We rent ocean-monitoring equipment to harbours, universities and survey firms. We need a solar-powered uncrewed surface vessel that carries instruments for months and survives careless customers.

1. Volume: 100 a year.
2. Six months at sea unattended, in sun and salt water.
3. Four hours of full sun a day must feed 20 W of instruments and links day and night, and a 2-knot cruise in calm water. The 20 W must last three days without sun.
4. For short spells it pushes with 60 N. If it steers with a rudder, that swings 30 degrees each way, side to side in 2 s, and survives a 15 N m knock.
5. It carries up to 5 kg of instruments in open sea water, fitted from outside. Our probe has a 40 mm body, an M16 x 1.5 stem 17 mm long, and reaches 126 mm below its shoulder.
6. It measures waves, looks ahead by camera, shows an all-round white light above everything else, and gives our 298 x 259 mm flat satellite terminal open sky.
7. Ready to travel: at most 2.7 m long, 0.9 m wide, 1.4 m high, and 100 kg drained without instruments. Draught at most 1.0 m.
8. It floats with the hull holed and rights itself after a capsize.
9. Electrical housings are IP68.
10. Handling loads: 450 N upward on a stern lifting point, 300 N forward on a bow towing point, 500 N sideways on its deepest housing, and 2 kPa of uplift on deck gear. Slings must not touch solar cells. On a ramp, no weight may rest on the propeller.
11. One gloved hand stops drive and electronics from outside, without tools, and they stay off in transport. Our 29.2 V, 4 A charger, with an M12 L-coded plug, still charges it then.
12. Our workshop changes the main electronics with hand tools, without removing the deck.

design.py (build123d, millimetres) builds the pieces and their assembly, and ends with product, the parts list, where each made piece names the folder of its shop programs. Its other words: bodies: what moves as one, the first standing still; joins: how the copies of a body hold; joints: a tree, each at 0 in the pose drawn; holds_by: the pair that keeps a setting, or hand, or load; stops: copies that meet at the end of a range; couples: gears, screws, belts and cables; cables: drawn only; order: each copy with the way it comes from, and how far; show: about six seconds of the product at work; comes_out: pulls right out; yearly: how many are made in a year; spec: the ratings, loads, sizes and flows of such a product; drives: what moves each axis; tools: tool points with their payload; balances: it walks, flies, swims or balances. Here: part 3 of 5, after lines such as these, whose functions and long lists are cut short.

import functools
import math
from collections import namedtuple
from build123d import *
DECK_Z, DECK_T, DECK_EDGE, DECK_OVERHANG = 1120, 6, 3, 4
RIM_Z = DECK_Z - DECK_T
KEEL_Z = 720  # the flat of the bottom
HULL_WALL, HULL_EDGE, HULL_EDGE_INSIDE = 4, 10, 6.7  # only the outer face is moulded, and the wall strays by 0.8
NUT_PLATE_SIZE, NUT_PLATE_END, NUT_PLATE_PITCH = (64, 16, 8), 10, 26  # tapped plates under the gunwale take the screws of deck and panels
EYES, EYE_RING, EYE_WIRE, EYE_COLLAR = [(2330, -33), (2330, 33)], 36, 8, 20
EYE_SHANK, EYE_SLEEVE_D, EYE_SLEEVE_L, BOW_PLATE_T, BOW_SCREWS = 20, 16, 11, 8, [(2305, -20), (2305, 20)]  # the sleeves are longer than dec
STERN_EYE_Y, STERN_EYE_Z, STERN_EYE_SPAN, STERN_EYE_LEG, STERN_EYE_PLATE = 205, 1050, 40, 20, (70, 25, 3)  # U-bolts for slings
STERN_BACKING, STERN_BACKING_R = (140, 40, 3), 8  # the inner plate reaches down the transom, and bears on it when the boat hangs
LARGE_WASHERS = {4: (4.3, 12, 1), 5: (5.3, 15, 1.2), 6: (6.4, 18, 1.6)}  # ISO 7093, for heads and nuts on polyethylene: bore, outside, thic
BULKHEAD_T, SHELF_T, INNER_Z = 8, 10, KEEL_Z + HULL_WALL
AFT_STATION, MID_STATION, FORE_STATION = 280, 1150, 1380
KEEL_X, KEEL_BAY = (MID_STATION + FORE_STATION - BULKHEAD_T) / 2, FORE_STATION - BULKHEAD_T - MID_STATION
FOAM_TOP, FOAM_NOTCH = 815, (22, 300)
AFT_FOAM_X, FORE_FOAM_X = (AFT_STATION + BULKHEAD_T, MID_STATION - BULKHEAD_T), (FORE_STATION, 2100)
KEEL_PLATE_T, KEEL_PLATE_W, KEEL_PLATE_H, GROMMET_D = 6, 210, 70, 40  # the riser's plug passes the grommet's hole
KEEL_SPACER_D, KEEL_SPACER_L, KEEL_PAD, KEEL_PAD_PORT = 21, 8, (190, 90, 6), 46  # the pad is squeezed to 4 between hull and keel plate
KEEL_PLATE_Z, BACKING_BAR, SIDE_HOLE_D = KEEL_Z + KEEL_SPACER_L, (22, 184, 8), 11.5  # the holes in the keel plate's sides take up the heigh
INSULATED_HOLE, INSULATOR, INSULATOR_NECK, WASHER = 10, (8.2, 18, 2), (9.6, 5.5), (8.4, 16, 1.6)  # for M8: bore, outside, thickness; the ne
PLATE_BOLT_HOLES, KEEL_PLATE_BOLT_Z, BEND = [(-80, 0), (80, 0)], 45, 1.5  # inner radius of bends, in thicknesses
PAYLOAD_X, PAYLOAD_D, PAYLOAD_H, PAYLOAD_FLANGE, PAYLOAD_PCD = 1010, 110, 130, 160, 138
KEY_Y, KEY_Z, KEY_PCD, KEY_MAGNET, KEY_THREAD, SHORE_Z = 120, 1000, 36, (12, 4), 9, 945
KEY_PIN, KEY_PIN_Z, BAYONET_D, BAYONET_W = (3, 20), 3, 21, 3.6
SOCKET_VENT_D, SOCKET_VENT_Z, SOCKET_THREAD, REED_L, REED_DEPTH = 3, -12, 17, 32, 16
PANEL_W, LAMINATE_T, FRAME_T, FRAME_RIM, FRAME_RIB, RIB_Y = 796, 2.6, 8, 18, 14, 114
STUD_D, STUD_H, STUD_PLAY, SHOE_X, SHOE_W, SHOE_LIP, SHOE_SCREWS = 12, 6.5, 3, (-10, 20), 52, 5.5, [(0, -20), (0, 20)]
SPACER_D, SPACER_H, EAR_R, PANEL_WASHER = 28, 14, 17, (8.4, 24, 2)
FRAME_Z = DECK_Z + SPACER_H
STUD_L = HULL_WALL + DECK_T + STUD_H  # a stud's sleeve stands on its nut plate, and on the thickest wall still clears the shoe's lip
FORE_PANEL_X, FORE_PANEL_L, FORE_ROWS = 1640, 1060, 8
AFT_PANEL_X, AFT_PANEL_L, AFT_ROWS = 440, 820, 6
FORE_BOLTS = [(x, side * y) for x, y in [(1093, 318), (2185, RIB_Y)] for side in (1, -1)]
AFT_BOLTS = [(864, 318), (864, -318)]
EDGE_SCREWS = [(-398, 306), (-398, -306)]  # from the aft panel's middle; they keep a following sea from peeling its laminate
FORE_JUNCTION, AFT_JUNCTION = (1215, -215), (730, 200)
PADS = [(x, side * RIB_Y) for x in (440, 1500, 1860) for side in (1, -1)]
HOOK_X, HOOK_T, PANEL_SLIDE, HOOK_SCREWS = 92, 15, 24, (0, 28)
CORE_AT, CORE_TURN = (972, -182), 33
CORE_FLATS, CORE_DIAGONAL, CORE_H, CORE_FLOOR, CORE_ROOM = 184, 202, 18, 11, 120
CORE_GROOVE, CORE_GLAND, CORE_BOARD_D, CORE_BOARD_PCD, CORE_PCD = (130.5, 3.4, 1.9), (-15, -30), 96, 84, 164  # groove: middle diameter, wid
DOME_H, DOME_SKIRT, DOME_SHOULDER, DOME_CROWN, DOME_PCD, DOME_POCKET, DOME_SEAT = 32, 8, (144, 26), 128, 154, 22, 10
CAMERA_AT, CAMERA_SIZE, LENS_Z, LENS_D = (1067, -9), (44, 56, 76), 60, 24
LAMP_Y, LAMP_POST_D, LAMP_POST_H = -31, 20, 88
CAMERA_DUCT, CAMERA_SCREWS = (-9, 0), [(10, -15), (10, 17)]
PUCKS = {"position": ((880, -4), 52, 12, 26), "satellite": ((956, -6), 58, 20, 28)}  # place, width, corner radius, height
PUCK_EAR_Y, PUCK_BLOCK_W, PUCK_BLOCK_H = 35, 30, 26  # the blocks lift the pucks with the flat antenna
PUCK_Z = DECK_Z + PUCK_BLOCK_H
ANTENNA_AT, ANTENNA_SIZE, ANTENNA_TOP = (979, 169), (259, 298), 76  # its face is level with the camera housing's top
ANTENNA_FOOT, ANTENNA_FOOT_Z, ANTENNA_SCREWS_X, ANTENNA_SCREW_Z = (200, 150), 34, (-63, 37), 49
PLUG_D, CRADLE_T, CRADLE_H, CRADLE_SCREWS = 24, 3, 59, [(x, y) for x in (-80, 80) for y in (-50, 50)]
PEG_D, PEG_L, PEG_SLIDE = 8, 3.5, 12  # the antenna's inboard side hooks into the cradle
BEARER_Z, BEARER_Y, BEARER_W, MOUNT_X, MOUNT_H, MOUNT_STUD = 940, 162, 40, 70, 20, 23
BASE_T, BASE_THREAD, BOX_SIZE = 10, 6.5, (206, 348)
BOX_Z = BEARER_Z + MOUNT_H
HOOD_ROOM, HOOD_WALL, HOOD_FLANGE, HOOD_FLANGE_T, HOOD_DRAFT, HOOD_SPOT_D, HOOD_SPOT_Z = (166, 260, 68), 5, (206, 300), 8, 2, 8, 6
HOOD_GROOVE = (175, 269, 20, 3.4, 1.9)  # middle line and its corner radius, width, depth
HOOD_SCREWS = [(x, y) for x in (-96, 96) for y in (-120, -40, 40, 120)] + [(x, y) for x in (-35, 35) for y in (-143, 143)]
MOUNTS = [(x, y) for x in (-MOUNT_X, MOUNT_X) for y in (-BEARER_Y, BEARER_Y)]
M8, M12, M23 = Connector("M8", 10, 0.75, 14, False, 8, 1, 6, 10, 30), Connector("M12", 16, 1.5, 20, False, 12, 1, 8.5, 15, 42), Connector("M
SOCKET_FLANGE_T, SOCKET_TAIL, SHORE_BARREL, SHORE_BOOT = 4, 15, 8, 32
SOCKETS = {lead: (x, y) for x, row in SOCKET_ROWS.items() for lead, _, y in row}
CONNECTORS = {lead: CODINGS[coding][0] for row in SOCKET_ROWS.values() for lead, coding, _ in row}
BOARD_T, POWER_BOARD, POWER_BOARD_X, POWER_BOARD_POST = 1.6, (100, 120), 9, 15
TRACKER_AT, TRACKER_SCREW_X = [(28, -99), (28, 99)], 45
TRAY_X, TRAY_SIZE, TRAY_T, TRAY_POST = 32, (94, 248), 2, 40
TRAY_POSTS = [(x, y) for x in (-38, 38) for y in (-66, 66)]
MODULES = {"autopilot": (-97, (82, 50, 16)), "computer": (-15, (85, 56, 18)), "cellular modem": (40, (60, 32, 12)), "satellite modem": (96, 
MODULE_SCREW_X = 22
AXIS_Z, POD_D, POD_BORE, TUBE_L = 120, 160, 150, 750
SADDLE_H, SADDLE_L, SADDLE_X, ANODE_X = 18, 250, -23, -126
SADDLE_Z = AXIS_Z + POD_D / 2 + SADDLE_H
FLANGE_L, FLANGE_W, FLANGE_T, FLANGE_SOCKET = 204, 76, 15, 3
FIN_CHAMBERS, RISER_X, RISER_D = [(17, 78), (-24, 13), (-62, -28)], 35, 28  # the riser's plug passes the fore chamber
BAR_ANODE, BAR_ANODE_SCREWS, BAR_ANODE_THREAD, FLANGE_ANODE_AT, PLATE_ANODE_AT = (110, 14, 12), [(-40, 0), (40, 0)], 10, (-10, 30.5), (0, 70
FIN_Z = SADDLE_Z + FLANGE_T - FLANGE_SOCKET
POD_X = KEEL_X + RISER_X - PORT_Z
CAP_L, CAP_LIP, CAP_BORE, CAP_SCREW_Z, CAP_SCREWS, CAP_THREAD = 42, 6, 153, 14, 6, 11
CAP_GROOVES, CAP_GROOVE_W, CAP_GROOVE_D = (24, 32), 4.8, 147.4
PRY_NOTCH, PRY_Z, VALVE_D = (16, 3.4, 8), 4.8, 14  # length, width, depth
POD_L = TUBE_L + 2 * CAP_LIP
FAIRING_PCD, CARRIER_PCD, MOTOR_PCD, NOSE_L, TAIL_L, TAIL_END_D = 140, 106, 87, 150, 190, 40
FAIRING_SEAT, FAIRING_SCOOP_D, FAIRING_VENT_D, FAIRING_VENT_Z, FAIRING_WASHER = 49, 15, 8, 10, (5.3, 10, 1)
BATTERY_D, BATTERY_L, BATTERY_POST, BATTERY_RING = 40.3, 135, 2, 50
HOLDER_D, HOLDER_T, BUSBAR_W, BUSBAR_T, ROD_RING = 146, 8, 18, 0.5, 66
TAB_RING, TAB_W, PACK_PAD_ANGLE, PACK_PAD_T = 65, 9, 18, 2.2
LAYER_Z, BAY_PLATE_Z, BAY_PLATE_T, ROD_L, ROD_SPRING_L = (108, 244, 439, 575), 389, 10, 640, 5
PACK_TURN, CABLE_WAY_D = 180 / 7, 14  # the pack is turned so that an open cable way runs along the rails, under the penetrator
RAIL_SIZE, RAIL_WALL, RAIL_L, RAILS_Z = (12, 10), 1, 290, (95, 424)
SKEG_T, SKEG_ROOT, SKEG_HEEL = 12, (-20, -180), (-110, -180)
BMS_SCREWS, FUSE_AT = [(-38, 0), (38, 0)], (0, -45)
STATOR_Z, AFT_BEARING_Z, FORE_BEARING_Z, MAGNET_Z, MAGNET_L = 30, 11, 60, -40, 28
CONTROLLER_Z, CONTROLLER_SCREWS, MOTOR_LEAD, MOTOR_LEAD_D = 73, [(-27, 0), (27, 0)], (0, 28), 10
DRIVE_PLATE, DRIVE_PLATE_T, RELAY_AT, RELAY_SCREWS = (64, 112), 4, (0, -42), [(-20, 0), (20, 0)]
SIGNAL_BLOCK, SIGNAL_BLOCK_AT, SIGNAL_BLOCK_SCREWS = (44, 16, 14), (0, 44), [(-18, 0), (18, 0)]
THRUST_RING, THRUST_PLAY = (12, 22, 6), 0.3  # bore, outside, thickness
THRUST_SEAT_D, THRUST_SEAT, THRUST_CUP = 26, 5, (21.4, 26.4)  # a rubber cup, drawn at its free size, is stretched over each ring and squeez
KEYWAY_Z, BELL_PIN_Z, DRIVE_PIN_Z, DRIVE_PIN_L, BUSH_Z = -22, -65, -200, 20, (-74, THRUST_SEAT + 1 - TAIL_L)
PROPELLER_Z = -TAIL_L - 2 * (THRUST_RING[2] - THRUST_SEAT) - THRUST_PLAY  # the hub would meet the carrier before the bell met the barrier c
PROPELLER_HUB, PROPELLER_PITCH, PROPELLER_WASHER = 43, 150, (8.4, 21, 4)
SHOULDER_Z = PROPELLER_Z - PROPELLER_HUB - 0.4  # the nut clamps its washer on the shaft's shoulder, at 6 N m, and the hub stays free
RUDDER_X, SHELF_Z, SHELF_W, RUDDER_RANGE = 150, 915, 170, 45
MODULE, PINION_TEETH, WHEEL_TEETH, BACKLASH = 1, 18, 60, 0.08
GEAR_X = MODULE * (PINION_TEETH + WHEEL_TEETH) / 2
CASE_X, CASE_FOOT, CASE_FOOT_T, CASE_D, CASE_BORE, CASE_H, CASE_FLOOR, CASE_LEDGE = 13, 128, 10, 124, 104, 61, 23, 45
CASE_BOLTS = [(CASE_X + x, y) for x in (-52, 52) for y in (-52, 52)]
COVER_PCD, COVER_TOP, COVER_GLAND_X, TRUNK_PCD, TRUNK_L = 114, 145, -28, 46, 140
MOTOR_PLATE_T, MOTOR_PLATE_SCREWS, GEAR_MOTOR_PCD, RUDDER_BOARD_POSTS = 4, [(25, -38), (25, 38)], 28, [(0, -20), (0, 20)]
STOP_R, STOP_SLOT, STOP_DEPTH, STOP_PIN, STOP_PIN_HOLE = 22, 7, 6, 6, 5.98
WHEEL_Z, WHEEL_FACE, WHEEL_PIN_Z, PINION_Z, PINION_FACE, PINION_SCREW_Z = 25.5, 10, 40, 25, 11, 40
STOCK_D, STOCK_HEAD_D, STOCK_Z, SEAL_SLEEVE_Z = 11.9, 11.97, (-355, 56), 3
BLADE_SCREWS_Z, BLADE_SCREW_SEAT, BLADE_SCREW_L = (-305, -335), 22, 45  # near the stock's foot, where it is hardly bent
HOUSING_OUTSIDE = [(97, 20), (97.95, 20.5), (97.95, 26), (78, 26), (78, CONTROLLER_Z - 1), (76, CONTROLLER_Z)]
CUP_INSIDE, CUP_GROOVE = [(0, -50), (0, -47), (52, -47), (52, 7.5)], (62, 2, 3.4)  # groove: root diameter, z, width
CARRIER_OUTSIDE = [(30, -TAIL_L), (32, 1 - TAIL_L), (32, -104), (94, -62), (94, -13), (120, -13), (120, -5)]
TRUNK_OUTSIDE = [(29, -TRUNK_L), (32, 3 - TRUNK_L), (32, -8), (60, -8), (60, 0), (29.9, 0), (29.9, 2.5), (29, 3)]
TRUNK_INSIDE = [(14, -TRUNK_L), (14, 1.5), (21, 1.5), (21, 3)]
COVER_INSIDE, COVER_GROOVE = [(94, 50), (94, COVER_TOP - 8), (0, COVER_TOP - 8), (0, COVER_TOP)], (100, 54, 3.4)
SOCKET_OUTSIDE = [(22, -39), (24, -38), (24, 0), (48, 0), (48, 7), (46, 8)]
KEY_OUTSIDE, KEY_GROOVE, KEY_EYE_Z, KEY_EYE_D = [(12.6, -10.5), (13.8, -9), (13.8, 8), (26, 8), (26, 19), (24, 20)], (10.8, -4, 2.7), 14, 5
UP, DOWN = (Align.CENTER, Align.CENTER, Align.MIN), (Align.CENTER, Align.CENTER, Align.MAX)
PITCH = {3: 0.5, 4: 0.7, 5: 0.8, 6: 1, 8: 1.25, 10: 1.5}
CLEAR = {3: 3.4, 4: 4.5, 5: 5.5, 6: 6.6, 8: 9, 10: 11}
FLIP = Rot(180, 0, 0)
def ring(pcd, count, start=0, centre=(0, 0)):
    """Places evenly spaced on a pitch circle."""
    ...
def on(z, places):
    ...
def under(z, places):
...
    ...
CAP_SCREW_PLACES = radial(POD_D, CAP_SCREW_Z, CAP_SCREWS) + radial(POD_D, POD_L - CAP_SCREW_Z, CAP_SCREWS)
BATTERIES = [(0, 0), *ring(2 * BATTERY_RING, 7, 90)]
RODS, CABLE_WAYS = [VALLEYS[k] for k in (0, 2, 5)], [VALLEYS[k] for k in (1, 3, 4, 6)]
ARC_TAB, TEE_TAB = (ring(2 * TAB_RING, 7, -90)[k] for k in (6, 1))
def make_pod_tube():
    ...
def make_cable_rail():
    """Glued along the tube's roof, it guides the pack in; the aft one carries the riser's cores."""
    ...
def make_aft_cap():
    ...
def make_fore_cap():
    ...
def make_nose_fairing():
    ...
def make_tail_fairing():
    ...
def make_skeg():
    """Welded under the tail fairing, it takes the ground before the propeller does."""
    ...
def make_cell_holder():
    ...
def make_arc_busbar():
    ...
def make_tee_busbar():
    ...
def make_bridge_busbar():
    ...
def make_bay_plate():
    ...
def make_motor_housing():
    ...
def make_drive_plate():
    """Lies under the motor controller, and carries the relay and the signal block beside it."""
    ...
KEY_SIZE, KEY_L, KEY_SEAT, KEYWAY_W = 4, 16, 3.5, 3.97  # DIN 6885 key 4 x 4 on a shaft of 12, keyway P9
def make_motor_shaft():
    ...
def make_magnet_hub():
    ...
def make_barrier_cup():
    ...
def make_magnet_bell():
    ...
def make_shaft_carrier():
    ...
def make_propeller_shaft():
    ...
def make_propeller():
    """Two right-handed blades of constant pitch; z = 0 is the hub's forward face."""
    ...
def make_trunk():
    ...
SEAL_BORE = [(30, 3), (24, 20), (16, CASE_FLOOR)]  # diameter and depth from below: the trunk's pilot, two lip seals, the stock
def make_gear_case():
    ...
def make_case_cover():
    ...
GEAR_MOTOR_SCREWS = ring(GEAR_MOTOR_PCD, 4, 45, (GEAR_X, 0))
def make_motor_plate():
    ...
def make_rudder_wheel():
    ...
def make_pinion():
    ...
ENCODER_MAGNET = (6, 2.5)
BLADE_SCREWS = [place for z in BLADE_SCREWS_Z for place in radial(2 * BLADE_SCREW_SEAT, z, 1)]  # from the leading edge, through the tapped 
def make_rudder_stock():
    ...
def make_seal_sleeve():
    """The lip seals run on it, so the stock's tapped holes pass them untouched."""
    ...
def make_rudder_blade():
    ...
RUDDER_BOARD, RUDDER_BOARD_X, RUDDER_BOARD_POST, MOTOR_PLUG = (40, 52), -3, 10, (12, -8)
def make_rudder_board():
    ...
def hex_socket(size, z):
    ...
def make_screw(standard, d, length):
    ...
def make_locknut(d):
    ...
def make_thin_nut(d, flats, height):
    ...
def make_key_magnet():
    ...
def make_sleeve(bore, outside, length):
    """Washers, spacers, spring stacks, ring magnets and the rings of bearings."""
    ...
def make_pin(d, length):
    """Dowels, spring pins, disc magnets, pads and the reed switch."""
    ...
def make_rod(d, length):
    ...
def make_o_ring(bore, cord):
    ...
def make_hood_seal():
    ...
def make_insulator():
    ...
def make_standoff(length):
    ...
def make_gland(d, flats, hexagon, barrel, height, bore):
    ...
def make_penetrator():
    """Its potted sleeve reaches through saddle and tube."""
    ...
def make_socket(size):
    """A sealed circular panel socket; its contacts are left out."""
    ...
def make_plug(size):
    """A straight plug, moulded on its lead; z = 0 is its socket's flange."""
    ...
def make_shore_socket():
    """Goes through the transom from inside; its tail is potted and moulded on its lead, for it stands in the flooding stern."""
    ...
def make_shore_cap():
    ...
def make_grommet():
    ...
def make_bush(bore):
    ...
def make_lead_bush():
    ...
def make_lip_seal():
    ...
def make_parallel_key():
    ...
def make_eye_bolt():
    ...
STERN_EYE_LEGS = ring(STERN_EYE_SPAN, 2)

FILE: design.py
def make_stern_eye_plate():
    with BuildPart() as plate:
        with BuildSketch():
            with Locations((STERN_EYE_PLATE[0] / 2, 0)):
                RectangleRounded(*STERN_BACKING[:2], STERN_BACKING_R, align=(Align.MAX, Align.CENTER))
            with Locations(*STERN_EYE_LEGS):
                Circle(CLEAR[8] / 2, mode=Mode.SUBTRACT)
        extrude(amount=STERN_BACKING[2])
    return plate.part


def make_stern_eye():
    """A U-bolt with its outer plate welded on."""
    half = STERN_EYE_SPAN / 2
    with BuildPart() as eye:
        with BuildLine(Plane.XZ):
            Line((half, -STERN_EYE_LEG), (half, half))
            CenterArc((0, half), half, 0, 180)
            Line((-half, half), (-half, -STERN_EYE_LEG))
        with BuildSketch(Plane((half, 0, -STERN_EYE_LEG))):
            Circle(4)
        sweep()
        with BuildSketch():
            SlotOverall(*STERN_EYE_PLATE[:2])
        extrude(amount=STERN_EYE_PLATE[2])
    return eye.part


def make_knot():
    """Three turns of the bow line round itself."""
    with BuildPart() as knot:
        with Locations(*[(0, 0, 4.5 * k) for k in (-1, 0, 1)]):
            Torus(5, 2.5)
    return knot.part


def make_pack_pad():
    with BuildPart() as pad:
        revolve(half_section([(HOLDER_D + 2 * PACK_PAD_T, 0), (HOLDER_D + 2 * PACK_PAD_T, HOLDER_T)], [(HOLDER_D, 0), (HOLDER_D, HOLDER_T)]), axis=Axis.Z, revolution_arc=PACK_PAD_ANGLE)
    return pad.part


def make_rubber_mount():
    with BuildPart() as mount:
        Cylinder(10, MOUNT_H, align=UP)
        Cylinder(3, MOUNT_STUD, align=DOWN)
        with Locations((0, 0, MOUNT_H)):
            Cylinder(3, 7, align=DOWN, mode=Mode.SUBTRACT)
    return mount.part


def make_battery_cell():
    with BuildPart() as cell:
        revolve(half_section([(16, 0), (16, BATTERY_POST), (BATTERY_D, BATTERY_POST), (BATTERY_D, BATTERY_L - BATTERY_POST), (16, BATTERY_L - BATTERY_POST), (16, BATTERY_L)]), axis=Axis.Z)
    return cell.part


def make_stator():
    with BuildPart() as stator:
        revolve(half_section([(63, -5), (66, -3.5), (66, 0), (70, 0), (70, 18), (66, 18), (66, 21.5), (63, 24.2)], [(55, -5), (53.6, 0), (51, 0), (51, 18), (53.6, 18), (53.6, 24.2)]), axis=Axis.Z)
        with Locations((0, 0, 9)):
            with PolarLocations(25.5, 18):
                Box(2.4, 1.2, 18, mode=Mode.SUBTRACT)  # slot mouths
    return stator.part


def make_gear_motor():
    with BuildPart() as motor:
        revolve(half_section([(22, -2.5), (22, 0), (36, 0), (36, 44), (35, 44), (35, 45), (36, 45), (36, 79), (34, 80)], [(8.2, -2.5), (8.2, 7), (0, 7), (0, 80)]), axis=Axis.Z)
        with Locations(*ring(GEAR_MOTOR_PCD, 4, 45)):
            Cylinder(1.5, 7, align=UP, mode=Mode.SUBTRACT)
    return motor.part


def make_gear_motor_shaft():
    with BuildPart() as shaft:
        revolve(half_section([(7.2, -20), (8, -19.6), (8, 7)]), axis=Axis.Z)
        with Locations((7, 0, -20)):
            Box(8, 8, 15, align=UP, mode=Mode.SUBTRACT)  # the flat
    return shaft.part


def make_lugged_unit(length, width, height, holes, screw):
    """A potted electronic unit on a base plate 3 thick, with a lug at each end."""
    with BuildPart() as unit:
        with BuildSketch():
            RectangleRounded(length, width, 4)
            with Locations(*holes):
                Circle(CLEAR[screw] / 2, mode=Mode.SUBTRACT)
        extrude(amount=3)
        with BuildSketch():
            RectangleRounded(2 * abs(holes[0][0]) - 2 * screw - 4, width, 3)
        extrude(amount=height)
    return unit.part


def make_module(name):
    with BuildPart() as module:
        Box(*MODULES[name][1], align=UP)
        fillet(module.edges().filter_by(Axis.Z), 3)
        with Locations((-MODULE_SCREW_X, 0), (MODULE_SCREW_X, 0)):
            Cylinder(1.5, 6, align=UP, mode=Mode.SUBTRACT)
    return module.part


def make_fuse_holder():
    with BuildPart() as holder:
        Box(56, 16, 3, align=UP)
        with Locations((-17, 0), (17, 0)):
            Box(22, 16, 18, align=UP)
        Hole(CLEAR[4] / 2)
    return holder.part


def make_puck(name):
    _, width, corner, height = PUCKS[name]
    with BuildPart() as puck:
        with BuildSketch():
            RectangleRounded(width, width, corner)
        extrude(amount=height, taper=3)
        fillet(puck.edges().group_by(Axis.Z)[-1], 3)
        with BuildSketch():
            SlotCenterToCenter(2 * PUCK_EAR_Y, 12, rotation=90)
            with Locations((0, -PUCK_EAR_Y), (0, PUCK_EAR_Y)):
                Circle(CLEAR[4] / 2, mode=Mode.SUBTRACT)
        extrude(amount=3)
    return puck.part


def make_antenna_face():
    with BuildPart() as face:
        with BuildSketch(Plane.XY.offset(ANTENNA_TOP)):
            RectangleRounded(*ANTENNA_SIZE, 6)
        extrude(amount=-5)
        fillet(face.edges().group_by(Axis.Z)[-1], 2)
    return face.part


ANTENNA_SCREWS = [Pos(x, side * ANTENNA_FOOT[1] / 2, ANTENNA_SCREW_Z) * Rot(-90 * side, 0, 0) for side in (1, -1) for x in ANTENNA_SCREWS_X]


def make_antenna_body():
    with BuildPart() as body:
        for top, depth, inset in ((ANTENNA_TOP - 5, 4, 4), (ANTENNA_TOP - 9, 5, 0)):
            with BuildSketch(Plane.XY.offset(top)):
                RectangleRounded(ANTENNA_SIZE[0] - inset, ANTENNA_SIZE[1] - inset, 6)
            extrude(amount=-depth)
        with BuildSketch(Plane.XY.offset(ANTENNA_FOOT_Z)):
            RectangleRounded(*ANTENNA_FOOT, 10)
        extrude(amount=ANTENNA_TOP - 14 - ANTENNA_FOOT_Z)
        with Locations(*ANTENNA_SCREWS):
            Cylinder(2.5, 12, align=DOWN, mode=Mode.SUBTRACT)
    return body.part


def make_camera():
    with BuildPart() as camera:
        revolve(half_section([(LENS_D - 1, -22), (LENS_D, -21.5), (LENS_D, 0), (LENS_D + 4, 0), (LENS_D + 4, 2), (LENS_D + 2, 3)], [(0, -22), (0, 0), (16, 0), (16, 3)]), axis=Axis.Z)
    return camera.part


def make_lamp():
    with BuildPart() as lamp:
        revolve(half_section([(LAMP_STUD[0] - 1, -12), (LAMP_STUD[0], -11.5), (LAMP_STUD[0], 0), (LAMP_POST_D, 0), (LAMP_POST_D, 24)]), axis=Axis.Z)
        fillet(lamp.edges().group_by(Axis.Z)[-1], 8)
    return lamp.part


def make_probe():
    with BuildPart() as probe:
        revolve(half_section([(10, -126), (10, -106), (34, -106), (40, -100), (40, 0), (16, 0), (16, 17), (10, 17), (10, 24)]), axis=Axis.Z)
    return probe.part

def make_relief_valve():
    """Its poppet lifts at 0.35 bar, or when its knob is pulled before the pod is opened; poppet and spring are left out."""
    with BuildPart() as valve:
        revolve(half_section([(VALVE_D - 1.6, -12), (VALVE_D, -11.2), (VALVE_D, 0), (18, 0), (18, 20), (5, 20), (5, 24), (14, 24), (14, 28)], [(7, -12), (7, 4), (0, 4), (0, 28)]), axis=Axis.Z)
        extrude(hex_socket(20, 0), amount=6)
        with Locations(*radial(0, 12, 1), *radial(0, 12, 1, 90)):
            Hole(2.5)  # outlets
    return valve.part


def make_anode():
    with BuildPart() as anode:
        revolve(half_section([(42, 0), (42, 5), (32, 14)], [(CLEAR[6], 0), (CLEAR[6], 7), (12, 7), (12, 14)]), axis=Axis.Z)
    return anode.part


def make_bar_anode():
    with BuildPart() as anode:
        with BuildSketch():
            SlotOverall(*BAR_ANODE[:2])
            with Locations(*BAR_ANODE_SCREWS):
                Circle(CLEAR[4] / 2, mode=Mode.SUBTRACT)
        extrude(amount=BAR_ANODE[2])
        fillet(anode.faces().sort_by(Axis.Z)[-1].outer_wire().edges(), 2)
    return anode.part


# ---------------------------------------------------------------- assembly

POD = Plane((POD_X, 0, AXIS_Z), x_dir=(0, 1, 0), z_dir=(1, 0, 0)).location
PACK = POD * Rot(0, 0, PACK_TURN)
FORE_END = POD * Pos(0, 0, POD_L) * Rot(0, 180, 0)
STEER = Pos(RUDDER_X, 0, SHELF_Z)
BOX = Pos(KEEL_X, 0, BOX_Z) * FLIP
TRAY = BOX * Pos(TRAY_X, 0, TRAY_POST)
CORE = Pos(*CORE_AT, DECK_Z) * Rot(0, 0, CORE_TURN)
CAMERA = Pos(*CAMERA_AT, DECK_Z)
LENS = CAMERA * Pos(CAMERA_SIZE[0] / 2, 0, LENS_Z) * Rot(0, 90, 0)
ANTENNA = Pos(*ANTENNA_AT, DECK_Z)
KEY = Plane((0, KEY_Y, KEY_Z), x_dir=(0, 1, 0), z_dir=(-1, 0, 0)).location
SHORE = Pos(0, 0, SHORE_Z - KEY_Z) * KEY
STERN_EYES = [Plane((0, side * STERN_EYE_Y, STERN_EYE_Z), x_dir=(0, 0, 1), z_dir=(-1, 0, 0)).location for side in (1, -1)]
KEY_TIP = KEY * Pos(0, 0, KEY_OUTSIDE[0][1] - KEY_MAGNET[1]) * FLIP
PAYLOAD = Pos(PAYLOAD_X, 0, KEEL_Z)
SADDLE = Pos(KEEL_X, 0, SADDLE_Z)
PINION = STEER * Pos(GEAR_X, 0, 0) * Rot(0, 0, 180 / PINION_TEETH)
PLATE_TOP = CASE_LEDGE + MOTOR_PLATE_T
LAMINATE_Z = FRAME_Z + FRAME_T
FLANGES = [SADDLE, Pos(KEEL_X, 0, KEEL_Z) * FLIP]
KEEL_PLATE = Pos(KEEL_X, 0, KEEL_PLATE_Z)
EYE_Z = RIM_Z - HULL_WALL + EYE_SLEEVE_L
BAY_ENDS = [KEEL_PLATE * Pos(end * KEEL_BAY / 2, 0, KEEL_PLATE_BOLT_Z) * Rot(0, -90 * end, 0) for end in (-1, 1)]  # z points into the bay
PLATE_BOLTS = [end * p for end in BAY_ENDS for p in on(KEEL_PLATE_T, BACKING_BAR_HOLES[8])]
KEEL_HEADS, KEEL_NUTS = under(KEEL_Z - FLANGE_T, KEEL_HOLES), on(KEEL_PLATE_Z + KEEL_PLATE_T, KEEL_HOLES)
OVER_INSULATOR, OVER_WASHER = Pos(0, 0, INSULATOR[2]), Pos(0, 0, INSULATOR[2] + WASHER[2])
OVER_LARGE = {d: Pos(0, 0, thickness) for d, (*_, thickness) in LARGE_WASHERS.items()}
FAIRING_SCREWS = [end * p for end in (POD, FORE_END) for p in under(-FAIRING_SEAT, ring(FAIRING_PCD, 4, 45))]
BAR_ANODES = [*[flange * Pos(*FLANGE_ANODE_AT, FLANGE_T) for flange in FLANGES], KEEL_PLATE * Pos(*PLATE_ANODE_AT, KEEL_PLATE_T)]  # each on a seat that is masked from the anodising
LAYER_FACES = [(z - BUSBAR_T, z + BATTERY_L) for z in LAYER_Z]
GROUP_BARS_Z = [LAYER_FACES[0][1], *LAYER_FACES[1], *LAYER_FACES[2], LAYER_FACES[3][0]]
TAB_FACES = [(LAYER_FACES[0][1], LAYER_Z[1]), (LAYER_FACES[1][1] + BUSBAR_T, LAYER_FACES[1][1]), (LAYER_FACES[2][0], LAYER_Z[2]), (LAYER_Z[3], LAYER_FACES[2][1])]  # under the head, under the nut
TABS = (ARC_TAB, TEE_TAB)
ROD_END = POD_L - CAP_L
RAIL_Y = math.sqrt(POD_BORE ** 2 - RAIL_SIZE[0] ** 2) / 2 - RAIL_SIZE[1] / 2
PACK_PADS = [PACK * Pos(0, 0, z) * Rot(0, 0, math.degrees(math.atan2(y, x)) - PACK_PAD_ANGLE / 2) for z in (LAYER_Z[0], BAY_PLATE_Z) for x, y in RODS]
UNITS_Z = CONTROLLER_Z + DRIVE_PLATE_T
THRUST_SEATS = [POD * Pos(0, 0, THRUST_SEAT - TAIL_L) * FLIP, POD * Pos(0, 0, PROPELLER_Z - THRUST_SEAT)]
SEATS = {lead: BOX * Pos(*at, -BASE_T) * FLIP for lead, at in SOCKETS.items()}
KNOT_AT = (EYES[0][0], EYES[0][1] - 22, EYE_Z + 11)


def within(frame, places):
    return [frame * p for p in places]


if __name__ == "__main__":
    button, socket, sunk, grub = (functools.partial(make_screw, s) for s in ("ISO7380", "ISO4762", "ISO10642", "ISO4026"))
    bearer, spacer, hook, flange = make_box_bearer(), make_panel_spacer(), make_panel_hook(), make_keel_flange()
    holder, cell, arc_bar, tee_bar, bridge_bar = make_cell_holder(), make_battery_cell(), make_arc_busbar(), make_tee_busbar(), make_bridge_busbar()
    eye_bolt, mount, lip_seal, gland = make_eye_bolt(), make_rubber_mount(), make_lip_seal(), make_gland(12, 15, 5, 14.4, 21, 7)
    aft_stringer, fore_stringer, both_sides = make_aft_stringer(), make_fore_stringer(), (Pos(0, 0, FOAM_TOP), Pos(0, 0, FOAM_TOP + BULKHEAD_T) * FLIP)
    shoe, pack_pad, rail, nut_plate, backing_bar = make_panel_shoe(), make_pack_pad(), make_cable_rail(), make_nut_plate(), make_backing_bar()
    keel_spacer, insulator, bar_anode = make_sleeve(8.4, KEEL_SPACER_D, KEEL_SPACER_L), make_insulator(), make_bar_anode()
    sockets = {lead: SEATS[lead] * make_socket(size) for lead, size in CONNECTORS.items()}
    plugs = {lead: SEATS[lead] * Pos(0, 0, SOCKET_FLANGE_T) * make_plug(size) for lead, size in CONNECTORS.items()}
    stern_eye, stern_eye_plate, puck_block = make_stern_eye(), make_stern_eye_plate(), make_puck_block()
    washer = {d: make_sleeve(*size) for d, size in LARGE_WASHERS.items()}
    tracker = make_lugged_unit(100, 52, 26, [(-TRACKER_SCREW_X, 0), (TRACKER_SCREW_X, 0)], 3)
    assembly = Compound(children=[
        Location() * make_hull(),  # Hull-1
        Plane.YZ.offset(AFT_STATION).location * make_aft_bulkhead(),  # Aft bulkhead-1
        Plane.YZ.offset(MID_STATION - BULKHEAD_T).location * make_mid_bulkhead(),  # Mid bulkhead-1
        Plane.YZ.offset(FORE_STATION).location * Rot(0, 180, 0) * make_fore_bulkhead(),  # Fore bulkhead-1
        Plane.YZ.offset(FORE_FOAM_X[1]).location * make_bow_floor(),  # Bow floor-1
        STEER * make_steering_shelf(),  # Steering shelf-1
        *[Pos(KEEL_X, y, BEARER_Z) * bearer for y in (-BEARER_Y, BEARER_Y)],  # Box bearer
        *[Pos(0, 0, RIM_Z - HULL_WALL - NUT_PLATE_SIZE[2]) * p * nut_plate for p in NUT_PLATES],  # Nut plate
        *[p * sunk(4, 12) for p in on(RIM_Z, NUT_PLATE_SCREWS)],  # Nut plate screw
        Pos(PAYLOAD_X, 0, INNER_Z) * make_payload_ring(),  # Payload ring-1
        *[p * sunk(4, 12) for p in under(KEEL_Z, PAYLOAD_RING_SCREWS)],  # Ring screw
        Pos(EYES[0][0], 0, RIM_Z - HULL_WALL - BOW_PLATE_T) * make_bow_plate(),  # Bow plate-1
        *[p * sunk(4, 12) for p in on(RIM_Z, BOW_SCREWS)],  # Bow plate screw
        Pos(KEEL_X, 0, INNER_Z) * make_keel_pad(),  # Keel pad-1
        KEEL_PLATE * make_keel_plate(),  # Keel plate-1
        KEEL_PLATE * Pos(RISER_X, 0, KEEL_PLATE_T) * make_grommet(),  # Riser grommet-1
        *[p * Pos(0, 0, -BULKHEAD_T - BACKING_BAR[2]) * backing_bar for p in BAY_ENDS],  # Backing bar
        *[p * sunk(4, 16) for p in BAY_ENDS],  # Bar screw
        *[p * Pos(0, 0, -KEEL_PLATE_T - BULKHEAD_T) * keel_spacer for p in PLATE_BOLTS],  # Plate sleeve
        *[p * insulator for p in PLATE_BOLTS],  # Plate insulator
        *[p * OVER_INSULATOR * make_sleeve(*WASHER) for p in PLATE_BOLTS],  # Plate washer
        *[p * OVER_WASHER * socket(8, 30) for p in PLATE_BOLTS],  # Plate bolt
        Location() * make_aft_foam(),  # Aft foam-1
        Location() * make_fore_foam(),  # Fore foam-1
        *[p * aft_stringer for p in both_sides],  # Aft stringer
        *[p * fore_stringer for p in both_sides],  # Fore stringer
        Location() * make_plank("Stern", 1),  # Stern port plank-1
        Location() * make_plank("Stern", -1),  # Stern starboard plank-1
        Location() * make_plank("Aft", 1),  # Aft port plank-1
        Location() * make_plank("Aft", -1),  # Aft starboard plank-1
        Location() * make_plank("Bay", 1),  # Bay port plank-1
        Location() * make_plank("Bay", -1),  # Bay starboard plank-1
        Location() * make_plank("Fore", 1),  # Fore port plank-1
        Location() * make_plank("Fore", -1),  # Fore starboard plank-1
        PAYLOAD * make_payload_carrier(),  # Payload carrier-1
        *[p * washer[5] for p in under(KEEL_Z - 6, PAYLOAD_SCREWS)],  # Payload washer
        *[p * OVER_LARGE[5] * button(5, 20) for p in under(KEEL_Z - 6, PAYLOAD_SCREWS)],  # Payload screw
        PAYLOAD * Pos(0, 0, PAYLOAD_H - 6) * make_probe(),  # Sea probe-1
        PAYLOAD * Pos(0, 0, PAYLOAD_H) * make_thin_nut(16, 22, 5),  # Probe nut-1
        KEY * make_key_socket(),  # Key socket-1
        *[p * button(4, 20) for p in within(KEY, on(SOCKET_OUTSIDE[-1][1], ring(KEY_PCD, 2)))],  # Socket screw
        *[p * washer[4] for p in within(KEY, under(-HULL_WALL, ring(KEY_PCD, 2)))],  # Socket washer
        *[p * OVER_LARGE[4] * make_locknut(4) for p in within(KEY, under(-HULL_WALL, ring(KEY_PCD, 2)))],  # Socket nut
        KEY * Pos(0, 0, SOCKET_OUTSIDE[0][1] + REED_DEPTH) * FLIP * make_pin(8, REED_L),  # Reed switch-1
        KEY * Pos(0, 0, SOCKET_OUTSIDE[0][1]) * FLIP * make_thin_nut(8, 13, 4),  # Reed nut-1
        KEY * make_key(),  # Key-1
        KEY_TIP * make_key_magnet(),  # Key magnet-1
        KEY_TIP * sunk(3, 12),  # Key screw-1
        KEY * Pos(0, 0, KEY_GROOVE[1] + KEY_GROOVE[2] / 2) * make_o_ring(10.5, 2),  # Key ring-1
        KEY * radial(-KEY_PIN[1], KEY_PIN_Z, 1)[0] * make_pin(*KEY_PIN),  # Key pin-1
        SHORE * make_shore_socket(),  # Shore socket-1
        SHORE * make_thin_nut(M12.wall, 19, 3),  # Shore nut-1
        SHORE * Pos(0, 0, SHORE_BARREL) * make_shore_cap(),  # Shore cap-1
        *[p * stern_eye for p in STERN_EYES],  # Stern eye
        *[p * Pos(0, 0, -HULL_WALL) * FLIP * stern_eye_plate for p in STERN_EYES],  # Stern eye plate
        *[p * make_locknut(8) for eye in STERN_EYES for p in within(eye, under(-HULL_WALL - STERN_BACKING[2], STERN_EYE_LEGS))],  # Stern eye nut

        Pos(0, 0, RIM_Z) * make_deck(),  # Deck-1
        *[p * washer[5] for p in on(DECK_Z, DECK_SCREWS)],  # Deck washer
        *[p * OVER_LARGE[5] * button(5, 20) for p in on(DECK_Z, DECK_SCREWS)],  # Deck screw
        *[p * make_sleeve(8.4, EYE_SLEEVE_D, EYE_SLEEVE_L) for p in under(EYE_Z, EYES)],  # Eye sleeve
        *[p * eye_bolt for p in on(EYE_Z, EYES)],  # Eye bolt
        Location(KNOT_AT, (90, 0, 0)) * make_knot(),  # Bow line knot-1
        CORE * make_core_base(),  # Core base-1
        *[p * washer[5] for p in under(RIM_Z, CORE_SCREWS)],  # Core washer
        *[p * OVER_LARGE[5] * socket(5, 18) for p in under(RIM_Z, CORE_SCREWS)],  # Core screw
        CORE * Pos(*CORE_GLAND, 0) * FLIP * gland,  # Core gland-1
        *[p * make_standoff(10) for p in within(CORE, on(CORE_FLOOR, ring(CORE_BOARD_PCD, 3, 60)))],  # Core standoff
        CORE * Pos(0, 0, CORE_FLOOR + 10) * make_core_board(),  # Core board-1
        *[p * socket(3, 6) for p in within(CORE, on(CORE_FLOOR + 10 + BOARD_T, ring(CORE_BOARD_PCD, 3, 60)))],  # Core board screw
        CORE * Pos(0, 0, CORE_FLOOR) * make_core_cover(),  # Core cover-1
        CORE * Pos(0, 0, CORE_H - CORE_GROOVE[2] / 2) * make_o_ring(128, 2.5),  # Dome seal-1
        CORE * Pos(0, 0, CORE_H) * make_dome(),  # Dome-1
        *[p * socket(5, 20) for p in within(CORE, on(CORE_H + DOME_SEAT, ring(DOME_PCD, 4)))],  # Dome screw
        CAMERA * make_camera_housing(),  # Camera housing-1
        *[p * washer[5] for p in within(CAMERA, under(-DECK_T, CAMERA_SCREWS))],  # Camera washer
        *[p * OVER_LARGE[5] * socket(5, 20) for p in within(CAMERA, under(-DECK_T, CAMERA_SCREWS))],  # Camera screw
        LENS * make_camera(),  # Camera-1
        LENS * make_pin(16, 2.5),  # Camera window-1
        CAMERA * CAMERA_SET_SCREW * Pos(0, 0, (LENS_D - CAMERA_SIZE[1]) / 2 + 12) * grub(4, 12),  # Camera set screw-1
        CAMERA * Pos(0, LAMP_Y, LAMP_POST_H) * make_lamp(),  # Lamp-1
        *[p * puck_block for p in on(DECK_Z, [at for at, *_ in PUCKS.values()])],  # Puck block
        Pos(*PUCKS["position"][0], PUCK_Z) * make_puck("position"),  # Position antenna-1
        Pos(*PUCKS["satellite"][0], PUCK_Z) * make_puck("satellite"),  # Satellite antenna-1
        *[p * button(4, 45) for p in on(PUCK_Z + 3, PUCK_SCREWS)],  # Puck screw
        *[p * washer[4] for p in under(RIM_Z, PUCK_SCREWS)],  # Puck washer
        *[p * OVER_LARGE[4] * make_locknut(4) for p in under(RIM_Z, PUCK_SCREWS)],  # Puck nut
        ANTENNA * make_antenna_cradle(),  # Antenna cradle-1
        *[p * button(5, 20) for p in within(ANTENNA, on(CRADLE_T, CRADLE_SCREWS))],  # Cradle screw
        *[p * washer[5] for p in within(ANTENNA, under(-DECK_T, CRADLE_SCREWS))],  # Cradle washer
        *[p * OVER_LARGE[5] * make_locknut(5) for p in within(ANTENNA, under(-DECK_T, CRADLE_SCREWS))],  # Cradle nut
        ANTENNA * make_antenna_body(),  # Flat antenna body-1
        ANTENNA * make_antenna_face(),  # Flat antenna face-1
        *[ANTENNA * p * make_sleeve(5.3, PEG_D, PEG_L) for p in ANTENNA_SCREWS[2:]],  # Antenna peg
        *[ANTENNA * p * Pos(0, 0, z) * button(5, 12) for p, z in zip(ANTENNA_SCREWS, (CRADLE_T, CRADLE_T, PEG_L, PEG_L))],  # Antenna screw

        *[p * spacer for p in on(DECK_Z, FORE_BOLTS + AFT_BOLTS)],  # Panel spacer
        Pos(FORE_PANEL_X, 0, FRAME_Z) * make_fore_frame(),  # Fore frame-1
        Pos(FORE_PANEL_X, 0, LAMINATE_Z) * make_laminate(FORE_PANEL_L, (FORE_JUNCTION[0] - FORE_PANEL_X, FORE_JUNCTION[1])),  # Fore laminate-1
        Pos(FORE_PANEL_X, 0, LAMINATE_Z + LAMINATE_T) * make_cells(FORE_ROWS),  # Fore cells-1
        Pos(AFT_PANEL_X, 0, FRAME_Z) * make_aft_frame(),  # Aft frame-1
        Pos(AFT_PANEL_X, 0, LAMINATE_Z) * make_laminate(AFT_PANEL_L, (AFT_JUNCTION[0] - AFT_PANEL_X, AFT_JUNCTION[1]), EDGE_SCREWS),  # Aft laminate-1
        Pos(AFT_PANEL_X, 0, LAMINATE_Z + LAMINATE_T) * make_cells(AFT_ROWS),  # Aft cells-1
        *[p * button(4, 10) for p in within(Pos(AFT_PANEL_X, 0), on(LAMINATE_Z + LAMINATE_T, EDGE_SCREWS))],  # Edge screw
        *[Pos(HOOK_X, y + HOOK_T / 2, DECK_Z) * Rot(90, 0, 0) * hook for y in (RIB_Y, -RIB_Y)],  # Panel hook
        *[p * sunk(4, 20) for p in within(Pos(AFT_PANEL_X, 0), on(LAMINATE_Z, HOOK_HOLES))],  # Hook screw
        *[p * shoe for p in on(DECK_Z, FORE_STUDS) + [q * Rot(0, 0, 180) for q in on(DECK_Z, AFT_STUDS)]],  # Panel shoe
        *[p * sunk(4, 20) for p in on(LAMINATE_Z, shifted((FORE_PANEL_X, 0), FORE_SHOE_HOLES) + shifted((AFT_PANEL_X, 0), AFT_SHOE_HOLES))],  # Shoe screw
        *[p * make_sleeve(8.4, STUD_D, STUD_L) for p in under(DECK_Z + STUD_H, STUDS)],  # Stud sleeve
        *[p * make_sleeve(*PANEL_WASHER) for p in on(DECK_Z + STUD_H, STUDS)],  # Stud washer
        *[p * button(8, 30) for p in on(DECK_Z + STUD_H + PANEL_WASHER[2], STUDS)],  # Stud screw
        *[p * make_pin(FRAME_RIB, SPACER_H) for p in on(DECK_Z, PADS)],  # Panel pad
        *[p * make_sleeve(*PANEL_WASHER) for p in on(LAMINATE_Z, FORE_BOLTS + AFT_BOLTS)],  # Panel washer
        *[p * button(8, 45) for p in on(LAMINATE_Z + PANEL_WASHER[2], FORE_BOLTS + AFT_BOLTS)],  # Panel bolt

        *[p * mount for p in within(Pos(KEEL_X, 0), on(BEARER_Z, MOUNTS))],  # Rubber mount
        *[p * washer[6] for p in within(Pos(KEEL_X, 0), under(BEARER_Z - SHELF_T, MOUNTS))],  # Mount washer
        *[p * OVER_LARGE[6] * make_locknut(6) for p in within(Pos(KEEL_X, 0), under(BEARER_Z - SHELF_T, MOUNTS))],  # Mount nut
        BOX * make_box_base(),  # Box base-1
        *[p * button(6, 16) for p in within(BOX, under(-BASE_T, MOUNTS))],  # Mount screw
        sockets["riser"],  # Riser socket-1
        plugs["riser"],  # Riser plug-1
        sockets["steering"],  # Signal socket-1
        plugs["steering"],  # Signal plug-1
        sockets["antenna"],  # Broadband socket-1
        plugs["antenna"],  # Broadband plug-1
        sockets["data"],  # Data socket-1
        plugs["data"],  # Data plug-1
        sockets["shore"],  # Charge socket-1
        plugs["shore"],  # Charge plug-1
        sockets["key"],  # Stop socket-1
        plugs["key"],  # Stop plug-1
        sockets["lamp"],  # Lamp socket-1
        plugs["lamp"],  # Lamp plug-1
        sockets["position"],  # Compass socket-1
        plugs["position"],  # Compass plug-1
        sockets["payload"],  # Payload socket-1
        plugs["payload"],  # Payload plug-1
        sockets["camera"],  # Camera socket-1
        plugs["camera"],  # Camera plug-1
        sockets["core"],  # Core socket-1
        plugs["core"],  # Core plug-1
        sockets["satellite"],  # Aerial socket-1
        plugs["satellite"],  # Aerial plug-1
        sockets["cellular"],  # Cellular socket-1
        plugs["cellular"],  # Cellular plug-1
        *[sockets[lead] for lead in ("aft panel", "fore panel")],  # Power socket
        *[plugs[lead] for lead in ("aft panel", "fore panel")],  # Power plug
        *[p * tracker for p in within(BOX, on(0, TRACKER_AT))],  # Solar tracker
        *[p * socket(3, 8) for p in within(BOX, on(3, TRACKER_SCREWS))],  # Tracker screw
        *[p * make_standoff(POWER_BOARD_POST) for p in within(BOX, on(0, POWER_BOARD_POSTS))],  # Board standoff
        BOX * Pos(POWER_BOARD_X, 0, POWER_BOARD_POST) * make_power_board(),  # Power board-1
        *[p * socket(3, 6) for p in within(BOX, on(POWER_BOARD_POST + BOARD_T, POWER_BOARD_POSTS))],  # Board screw
        *[p * make_standoff(TRAY_POST) for p in within(TRAY, on(-TRAY_POST, TRAY_POSTS))],  # Tray standoff
        TRAY * make_tray(),  # Tray-1
        TRAY * Pos(0, MODULES["satellite modem"][0], TRAY_T) * make_module("satellite modem"),  # Satellite modem-1
        TRAY * Pos(0, MODULES["cellular modem"][0], TRAY_T) * make_module("cellular modem"),  # Cellular modem-1
        TRAY * Pos(0, MODULES["computer"][0], TRAY_T) * make_module("computer"),  # Computer-1
        TRAY * Pos(0, MODULES["autopilot"][0], TRAY_T) * make_module("autopilot"),  # Autopilot-1
        *[p * socket(3, 6) for p in within(TRAY, under(0, MODULE_SCREWS))],  # Module screw
        *[p * socket(3, 6) for p in within(TRAY, on(TRAY_T, TRAY_POSTS))],  # Tray screw
        BOX * Pos(0, 0, -HOOD_GROOVE[4] / 2) * make_hood_seal(),  # Hood seal-1
        BOX * make_box_hood(),  # Box hood-1
        *[p * socket(4, 16) for p in within(BOX, on(HOOD_SPOT_Z, HOOD_SCREWS))],  # Hood screw

        Pos(KEEL_X, 0, FIN_Z) * make_fin(),  # Fin-1
        *[p * flange for p in FLANGES],  # Keel flange
        *[p * bar_anode for p in BAR_ANODES],  # Bar anode
        *[p * button(4, 20) for anode in BAR_ANODES for p in within(anode, on(BAR_ANODE[2], BAR_ANODE_SCREWS))],  # Bar anode screw
        *[p * keel_spacer for p in on(KEEL_Z, KEEL_HOLES)],  # Keel spacer
        *[p * insulator for p in KEEL_HEADS + KEEL_NUTS],  # Keel insulator
        *[p * OVER_INSULATOR * make_sleeve(*WASHER) for p in KEEL_HEADS + KEEL_NUTS],  # Keel washer
        *[p * OVER_WASHER * socket(8, 50) for p in KEEL_HEADS],  # Keel bolt
        *[p * OVER_WASHER * make_locknut(8) for p in KEEL_NUTS],  # Keel nut
        *[p * make_sleeve(*WASHER) for p in on(SADDLE_Z + FLANGE_T, KEEL_HOLES)],  # Pod washer
        *[p * socket(8, 30) for p in on(SADDLE_Z + FLANGE_T + WASHER[2], KEEL_HOLES)],  # Pod bolt
        SADDLE * make_saddle(),  # Saddle-1
        SADDLE * Pos(RISER_X, 0) * make_penetrator(),  # Penetrator-1
        SADDLE * Pos(ANODE_X, 0) * make_anode(),  # Anode-1
        SADDLE * Pos(ANODE_X, 0, 7) * socket(6, 16),  # Anode screw-1

        POD * make_pod_tube(),  # Pod tube-1
        *[POD * Pos(0, RAIL_Y, z) * rail for z in RAILS_Z],  # Cable rail
        POD * make_aft_cap(),  # Aft cap-1
        FORE_END * make_fore_cap(),  # Fore cap-1
        *[end * Pos(0, 0, z + CAP_GROOVE_W / 2) * make_o_ring(147, 3.5) for end in (POD, FORE_END) for z in CAP_GROOVES],  # Cap seal
        *[p * sunk(4, 12) for p in within(POD, CAP_SCREW_PLACES)],  # Cap screw
        FORE_END * FLIP * make_relief_valve(),  # Relief valve-1
        POD * Pos(0, 0, POD_L) * make_nose_fairing(),  # Nose fairing-1
        POD * FLIP * make_tail_fairing(),  # Tail fairing-1

        Plane((POD_X, -SKEG_T / 2, AXIS_Z), x_dir=(0, 0, -1), z_dir=(0, 1, 0)).location * make_skeg(),  # Skeg-1
        *[p * make_sleeve(*FAIRING_WASHER) for p in FAIRING_SCREWS],  # Fairing washer
        *[p * Pos(0, 0, FAIRING_WASHER[2]) * socket(5, 60) for p in FAIRING_SCREWS],  # Fairing screw
        *[p * make_rod(5, ROD_L) for p in within(PACK, on(ROD_END + 14, RODS))],  # Tie rod
        *[p * make_sleeve(5.3, 10, 10) for z in (ROD_END - 10, BAY_PLATE_Z - 10) for p in within(PACK, on(z, RODS))],  # Short sleeve
        *[p * make_sleeve(5.3, 10, 40) for p in within(PACK, on(BAY_PLATE_Z + BAY_PLATE_T, RODS))],  # Long sleeve
        *[p * make_sleeve(5.2, 10, ROD_SPRING_L) for p in within(PACK, under(LAYER_Z[0], RODS))],  # Rod spring
        *[p * make_locknut(5) for p in within(PACK, under(LAYER_Z[0] - ROD_SPRING_L, RODS))],  # Rod nut
        *[PACK * p * holder for z in LAYER_Z for p in (Pos(0, 0, z), Pos(0, 0, z + BATTERY_L) * Rot(0, 180, 0))],  # Cell holder
        *[p * cell for z in LAYER_Z for p in within(PACK, on(z, BATTERIES))],  # Battery cell
        *[PACK * Pos(0, 0, z) * arc_bar for z in GROUP_BARS_Z],  # Arc busbar
        *[PACK * Pos(0, 0, z) * tee_bar for z in GROUP_BARS_Z],  # Tee busbar
        *[PACK * Pos(0, 0, z) * bridge_bar for z in (LAYER_FACES[0][0], LAYER_FACES[3][1])],  # Bridge busbar
        *[p * socket(3, 6) for head, nut in TAB_FACES for p in within(PACK, (on if head > nut else under)(head, TABS))],  # Tab screw
        *[p * make_locknut(3) for head, nut in TAB_FACES for p in within(PACK, (under if head > nut else on)(nut, TABS))],  # Tab nut
        *[p * pack_pad for p in PACK_PADS],  # Pack pad
        PACK * Pos(0, 0, BAY_PLATE_Z) * make_bay_plate(),  # Bay plate-1
        PACK * Pos(0, 0, BAY_PLATE_Z + BAY_PLATE_T) * make_lugged_unit(88, 60, 26, BMS_SCREWS, 4),  # Battery protection-1
        PACK * Pos(*FUSE_AT, BAY_PLATE_Z + BAY_PLATE_T) * make_fuse_holder(),  # Main fuse-1
        *[p * socket(4, 12) for p in within(PACK, on(BAY_PLATE_Z + BAY_PLATE_T + 3, [*BMS_SCREWS, FUSE_AT]))],  # Bay screw

        POD * make_motor_housing(),  # Motor housing-1
        *[p * socket(4, 12) for p in within(POD, on(HOUSING_OUTSIDE[2][1], ring(MOTOR_PCD, 4)))],  # Motor screw
        POD * Pos(0, 0, STATOR_Z) * make_stator(),  # Motor stator-1
        POD * Pos(0, 0, STATOR_Z - 2) * make_sleeve(40, 49.8, 22),  # Motor rotor-1
        POD * make_motor_shaft(),  # Motor shaft-1
        POD * Pos(0, 0, AFT_BEARING_Z) * make_sleeve(20.6, 32, 9),  # Aft bearing outer ring-1
        POD * Pos(0, 0, AFT_BEARING_Z) * make_sleeve(15, 20.4, 9),  # Aft bearing inner ring-1
        POD * Pos(0, 0, FORE_BEARING_Z) * make_sleeve(17.3, 28, 8),  # Fore bearing outer ring-1
        POD * Pos(0, 0, FORE_BEARING_Z) * make_sleeve(12, 17.1, 8),  # Fore bearing inner ring-1
        POD * Pos(0, 0, FORE_BEARING_Z + 8) * make_sleeve(21, 27.5, 0.7),  # Wave washer-1
        POD * Pos(0, 0, CONTROLLER_Z) * make_drive_plate(),  # Drive plate-1
        POD * Pos(*MOTOR_LEAD, UNITS_Z) * make_lead_bush(),  # Lead bush-1
        POD * Pos(0, 0, UNITS_Z) * make_lugged_unit(64, 40, 18, CONTROLLER_SCREWS, 3),  # Motor controller-1
        *[p * socket(3, 12) for p in within(POD, on(UNITS_Z + 3, CONTROLLER_SCREWS))],  # Controller screw
        POD * Pos(*RELAY_AT, UNITS_Z) * make_lugged_unit(50, 26, 24, RELAY_SCREWS, 3),  # Drive relay-1
        *[p * socket(3, 8) for p in within(POD, on(UNITS_Z + 3, shifted(RELAY_AT, RELAY_SCREWS)))],  # Relay screw
        POD * Pos(*SIGNAL_BLOCK_AT, UNITS_Z) * make_lugged_unit(*SIGNAL_BLOCK, SIGNAL_BLOCK_SCREWS, 3),  # Signal block-1
        *[p * socket(3, 8) for p in within(POD, on(UNITS_Z + 3, shifted(SIGNAL_BLOCK_AT, SIGNAL_BLOCK_SCREWS)))],  # Block screw
        POD * Pos(KEY_SEAT, 0, KEYWAY_Z) * make_parallel_key(),  # Hub key-1
        POD * make_magnet_hub(),  # Magnet hub-1
        POD * Pos(0, 0, MAGNET_Z) * make_sleeve(42, 50, MAGNET_L),  # Inner magnet ring-1
        POD * Pos(0, 0, MAGNET_Z) * FLIP * make_sleeve(4.3, 16, 2),  # Hub washer-1
        POD * Pos(0, 0, MAGNET_Z - 2) * FLIP * socket(4, 10),  # Hub screw-1
        POD * make_barrier_cup(),  # Barrier cup-1
        POD * Pos(0, 0, CUP_GROOVE[1] + CUP_GROOVE[2] / 2) * make_o_ring(61.5, 2.5),  # Cup seal-1
        POD * Pos(0, 0, MAGNET_Z) * make_sleeve(58, 70, MAGNET_L),  # Outer magnet ring-1
        POD * make_magnet_bell(),  # Magnet bell-1
        POD * radial(-20, BELL_PIN_Z, 1)[0] * make_pin(3, 20),  # Bell pin-1
        POD * make_propeller_shaft(),  # Propeller shaft-1
        POD * make_shaft_carrier(),  # Shaft carrier-1
        *[p * socket(5, 25) for p in within(POD, under(CARRIER_OUTSIDE[-2][1], ring(CARRIER_PCD, 4, 45)))],  # Carrier screw
        *[POD * p * make_bush(10) for p in (Pos(0, 0, BUSH_Z[0]), Pos(0, 0, BUSH_Z[1]) * FLIP)],  # Shaft bush
        THRUST_SEATS[0] * make_sleeve(*THRUST_RING),  # Thrust seat-1
        THRUST_SEATS[1] * make_sleeve(*THRUST_RING),  # Thrust washer-1
        *[p * make_sleeve(*THRUST_CUP, THRUST_SEAT) for p in THRUST_SEATS],  # Thrust cup
        POD * radial(-DRIVE_PIN_L, DRIVE_PIN_Z, 1)[0] * make_pin(4, DRIVE_PIN_L),  # Drive pin-1
        POD * Pos(0, 0, PROPELLER_Z) * make_propeller(),  # Propeller-1
        POD * Pos(0, 0, SHOULDER_Z) * FLIP * make_sleeve(*PROPELLER_WASHER),  # Propeller washer-1
        POD * Pos(0, 0, SHOULDER_Z - PROPELLER_WASHER[2]) * FLIP * make_locknut(8),  # Propeller nut-1

        STEER * make_gear_case(),  # Gear case-1
        *[p * socket(5, 30) for p in within(STEER, on(CASE_FOOT_T, CASE_BOLTS))],  # Case bolt
        *[p * washer[5] for p in within(STEER, under(-SHELF_T, CASE_BOLTS))],  # Case washer
        *[p * OVER_LARGE[5] * make_locknut(5) for p in within(STEER, under(-SHELF_T, CASE_BOLTS))],  # Case nut
        STEER * make_trunk(),  # Trunk-1
        *[p * socket(4, 16) for p in within(STEER, under(TRUNK_OUTSIDE[3][1], ring(TRUNK_PCD, 3)))],  # Trunk screw
        *[STEER * p * make_bush(12) for p in (Pos(0, 0, TRUNK_INSIDE[1][1]), Pos(0, 0, -TRUNK_L) * FLIP)],  # Stock bush
        *[STEER * p * lip_seal for p in (Pos(0, 0, SEAL_BORE[1][1] - 7), Pos(0, 0, SEAL_BORE[1][1] - 9) * FLIP)],  # Lip seal
        STEER * Pos(0, 0, CASE_FLOOR) * make_sleeve(15.5, 28, 2.5),  # Wheel washer-1
        STEER * make_rudder_stock(),  # Rudder stock-1
        STEER * make_seal_sleeve(),  # Seal sleeve-1
        STEER * make_rudder_wheel(),  # Rudder wheel-1
        STEER * radial(-24, WHEEL_PIN_Z, 1, 90)[0] * make_pin(4, 24),  # Wheel pin-1
        STEER * Pos(-STOP_R, 0, CASE_FLOOR - STOP_DEPTH + 1) * make_pin(STOP_PIN, 16),  # Stop pin-1
        STEER * Pos(0, 0, STOCK_Z[1] - ENCODER_MAGNET[1]) * make_pin(*ENCODER_MAGNET),  # Encoder magnet-1
        STEER * make_rudder_blade(),  # Rudder blade-1
        *[p * socket(5, BLADE_SCREW_L) for p in within(STEER, BLADE_SCREWS)],  # Blade screw
        STEER * Pos(0, 0, CASE_LEDGE) * make_motor_plate(),  # Motor plate-1
        *[p * socket(4, 12) for p in within(STEER, on(PLATE_TOP, MOTOR_PLATE_SCREWS))],  # Motor plate screw
        STEER * Pos(GEAR_X, 0, PLATE_TOP) * make_gear_motor(),  # Steering motor-1
        PINION * Pos(0, 0, PLATE_TOP) * make_gear_motor_shaft(),  # Steering motor shaft-1
        *[p * socket(3, 10) for p in within(STEER, under(CASE_LEDGE, GEAR_MOTOR_SCREWS))],  # Steering motor screw
        PINION * make_pinion(),  # Pinion-1
        PINION * radial(16, PINION_SCREW_Z, 1)[0] * grub(4, 5),  # Pinion set screw-1
        *[p * make_standoff(RUDDER_BOARD_POST) for p in within(STEER, on(PLATE_TOP, RUDDER_BOARD_POSTS))],  # Rudder standoff
        STEER * Pos(0, 0, PLATE_TOP + RUDDER_BOARD_POST) * make_rudder_board(),  # Rudder board-1
        *[p * socket(3, 6) for p in within(STEER, on(PLATE_TOP + RUDDER_BOARD_POST + BOARD_T, RUDDER_BOARD_POSTS))],  # Rudder board screw
        STEER * Pos(CASE_X, 0) * make_case_cover(),  # Case cover-1
        STEER * Pos(CASE_X, 0, COVER_GROOVE[1] + COVER_GROOVE[2] / 2) * make_o_ring(99.5, 2.5),  # Cover seal-1
        *[p * socket(4, 16) for p in within(STEER, on(CASE_H + 6, ring(COVER_PCD, 4, 0, (CASE_X, 0))))],  # Cover screw
        STEER * Pos(CASE_X + COVER_GLAND_X, 0, COVER_TOP) * gland,  # Steering gland-1
    ])


# ---------------------------------------------------------------- product

def made(material, finish, *names, **more):
    return {name: {"folder": name.lower().replace(" ", "_"), "material": material, "finish": finish, **more} for name in names}


def bought(name, finish, material, grams, *threads, **more):
    return {"bought": name, "finish": finish, "material": material, "grams": grams, **({"threads": list(threads)} if threads else {}), **more}


def stainless(standards):
    return {name: {"bought": standard, "material": "stainless steel 316", "finish": "stainless steel"} for standard, names in standards.items() for name in names}


def thread(male, d, start, end, pitch=None):
    return {"male": male, "d": d, "pitch": pitch or PITCH[d], "from": start if isinstance(start, tuple) else (0, 0, start), "to": end if isinstance(end, tuple) else (0, 0, end)}


def copies(name, *numbers):
    """The first n copies of a piece, or those from one number to another."""
    first, last = numbers if len(numbers) == 2 else (1, *(numbers or (1,)))
    return [f"{name}-{k}" for k in range(first, last + 1)]


def one(*names):
    return [f"{name}-1" for name in names]


def put(names, way=None, travel=40, **more):
    return {"put": one(names) if isinstance(names, str) and names[0] != "@" else [names] if isinstance(names, str) else names, **({"from": tuple(way), "travel": travel} if way else {}), **more}


def group(name, *steps):
    return {"group": name, "steps": list(steps)}


def spot(frame, *point):
    return tuple((frame * Pos(*point)).position)


def heading(frame, *way):
    return tuple((frame * Pos(*way)).position - frame.position)


def cable(d, *corners, finish="black rubber", bend=3.3):
    """A cable along straight runs between corners, rounded to bend x d."""
    points = [Vector(*p) for p in corners]
    ways = [(b - a).normalized() for a, b in zip(points, points[1:])]
    through = [(points[0], ways[0])]
    for corner, before, after in zip(points[1:], ways, ways[1:]):
        reach = bend * d * math.tan(math.radians(before.get_angle(after)) / 2)
        through += [(corner - before * reach, before), (corner + after * reach, after)]
    through.append((points[-1], ways[-1]))
    through = [t for t, later in zip(through, through[1:]) if (t[0] - later[0]).length > 0.5] + through[-1:]
    return {"d": d, "finish": finish, "through": [["hull", tuple(p), tuple(way)] for p, way in through]}


def in_box(*point):
    return spot(BOX, *point)


def in_pod(*point):
    return spot(POD, *point)


def in_pack(*point):
    return spot(PACK, *point)


def into_plug(lead, d, *start):
    """The corners from a place beside the box, up to the height of the bend, and down into the plug."""
    x, y, z = spot(SEATS[lead], 0, 0, SOCKET_FLANGE_T + CONNECTORS[lead].length)
    top = z + 3.5 * d
    return start, (*start[:2], top), (x, y, top), (x, y, z)


def outer_lead(lead, d, *way):
    """Along its way to the mid bulkhead, up before the window, and through it to its plug; the sag before it is its slack."""
    return cable(d, *way[:-1], *into_plug(lead, d, WINDOW_X, -SOCKETS[lead][1], way[-1]), bend=3.1)
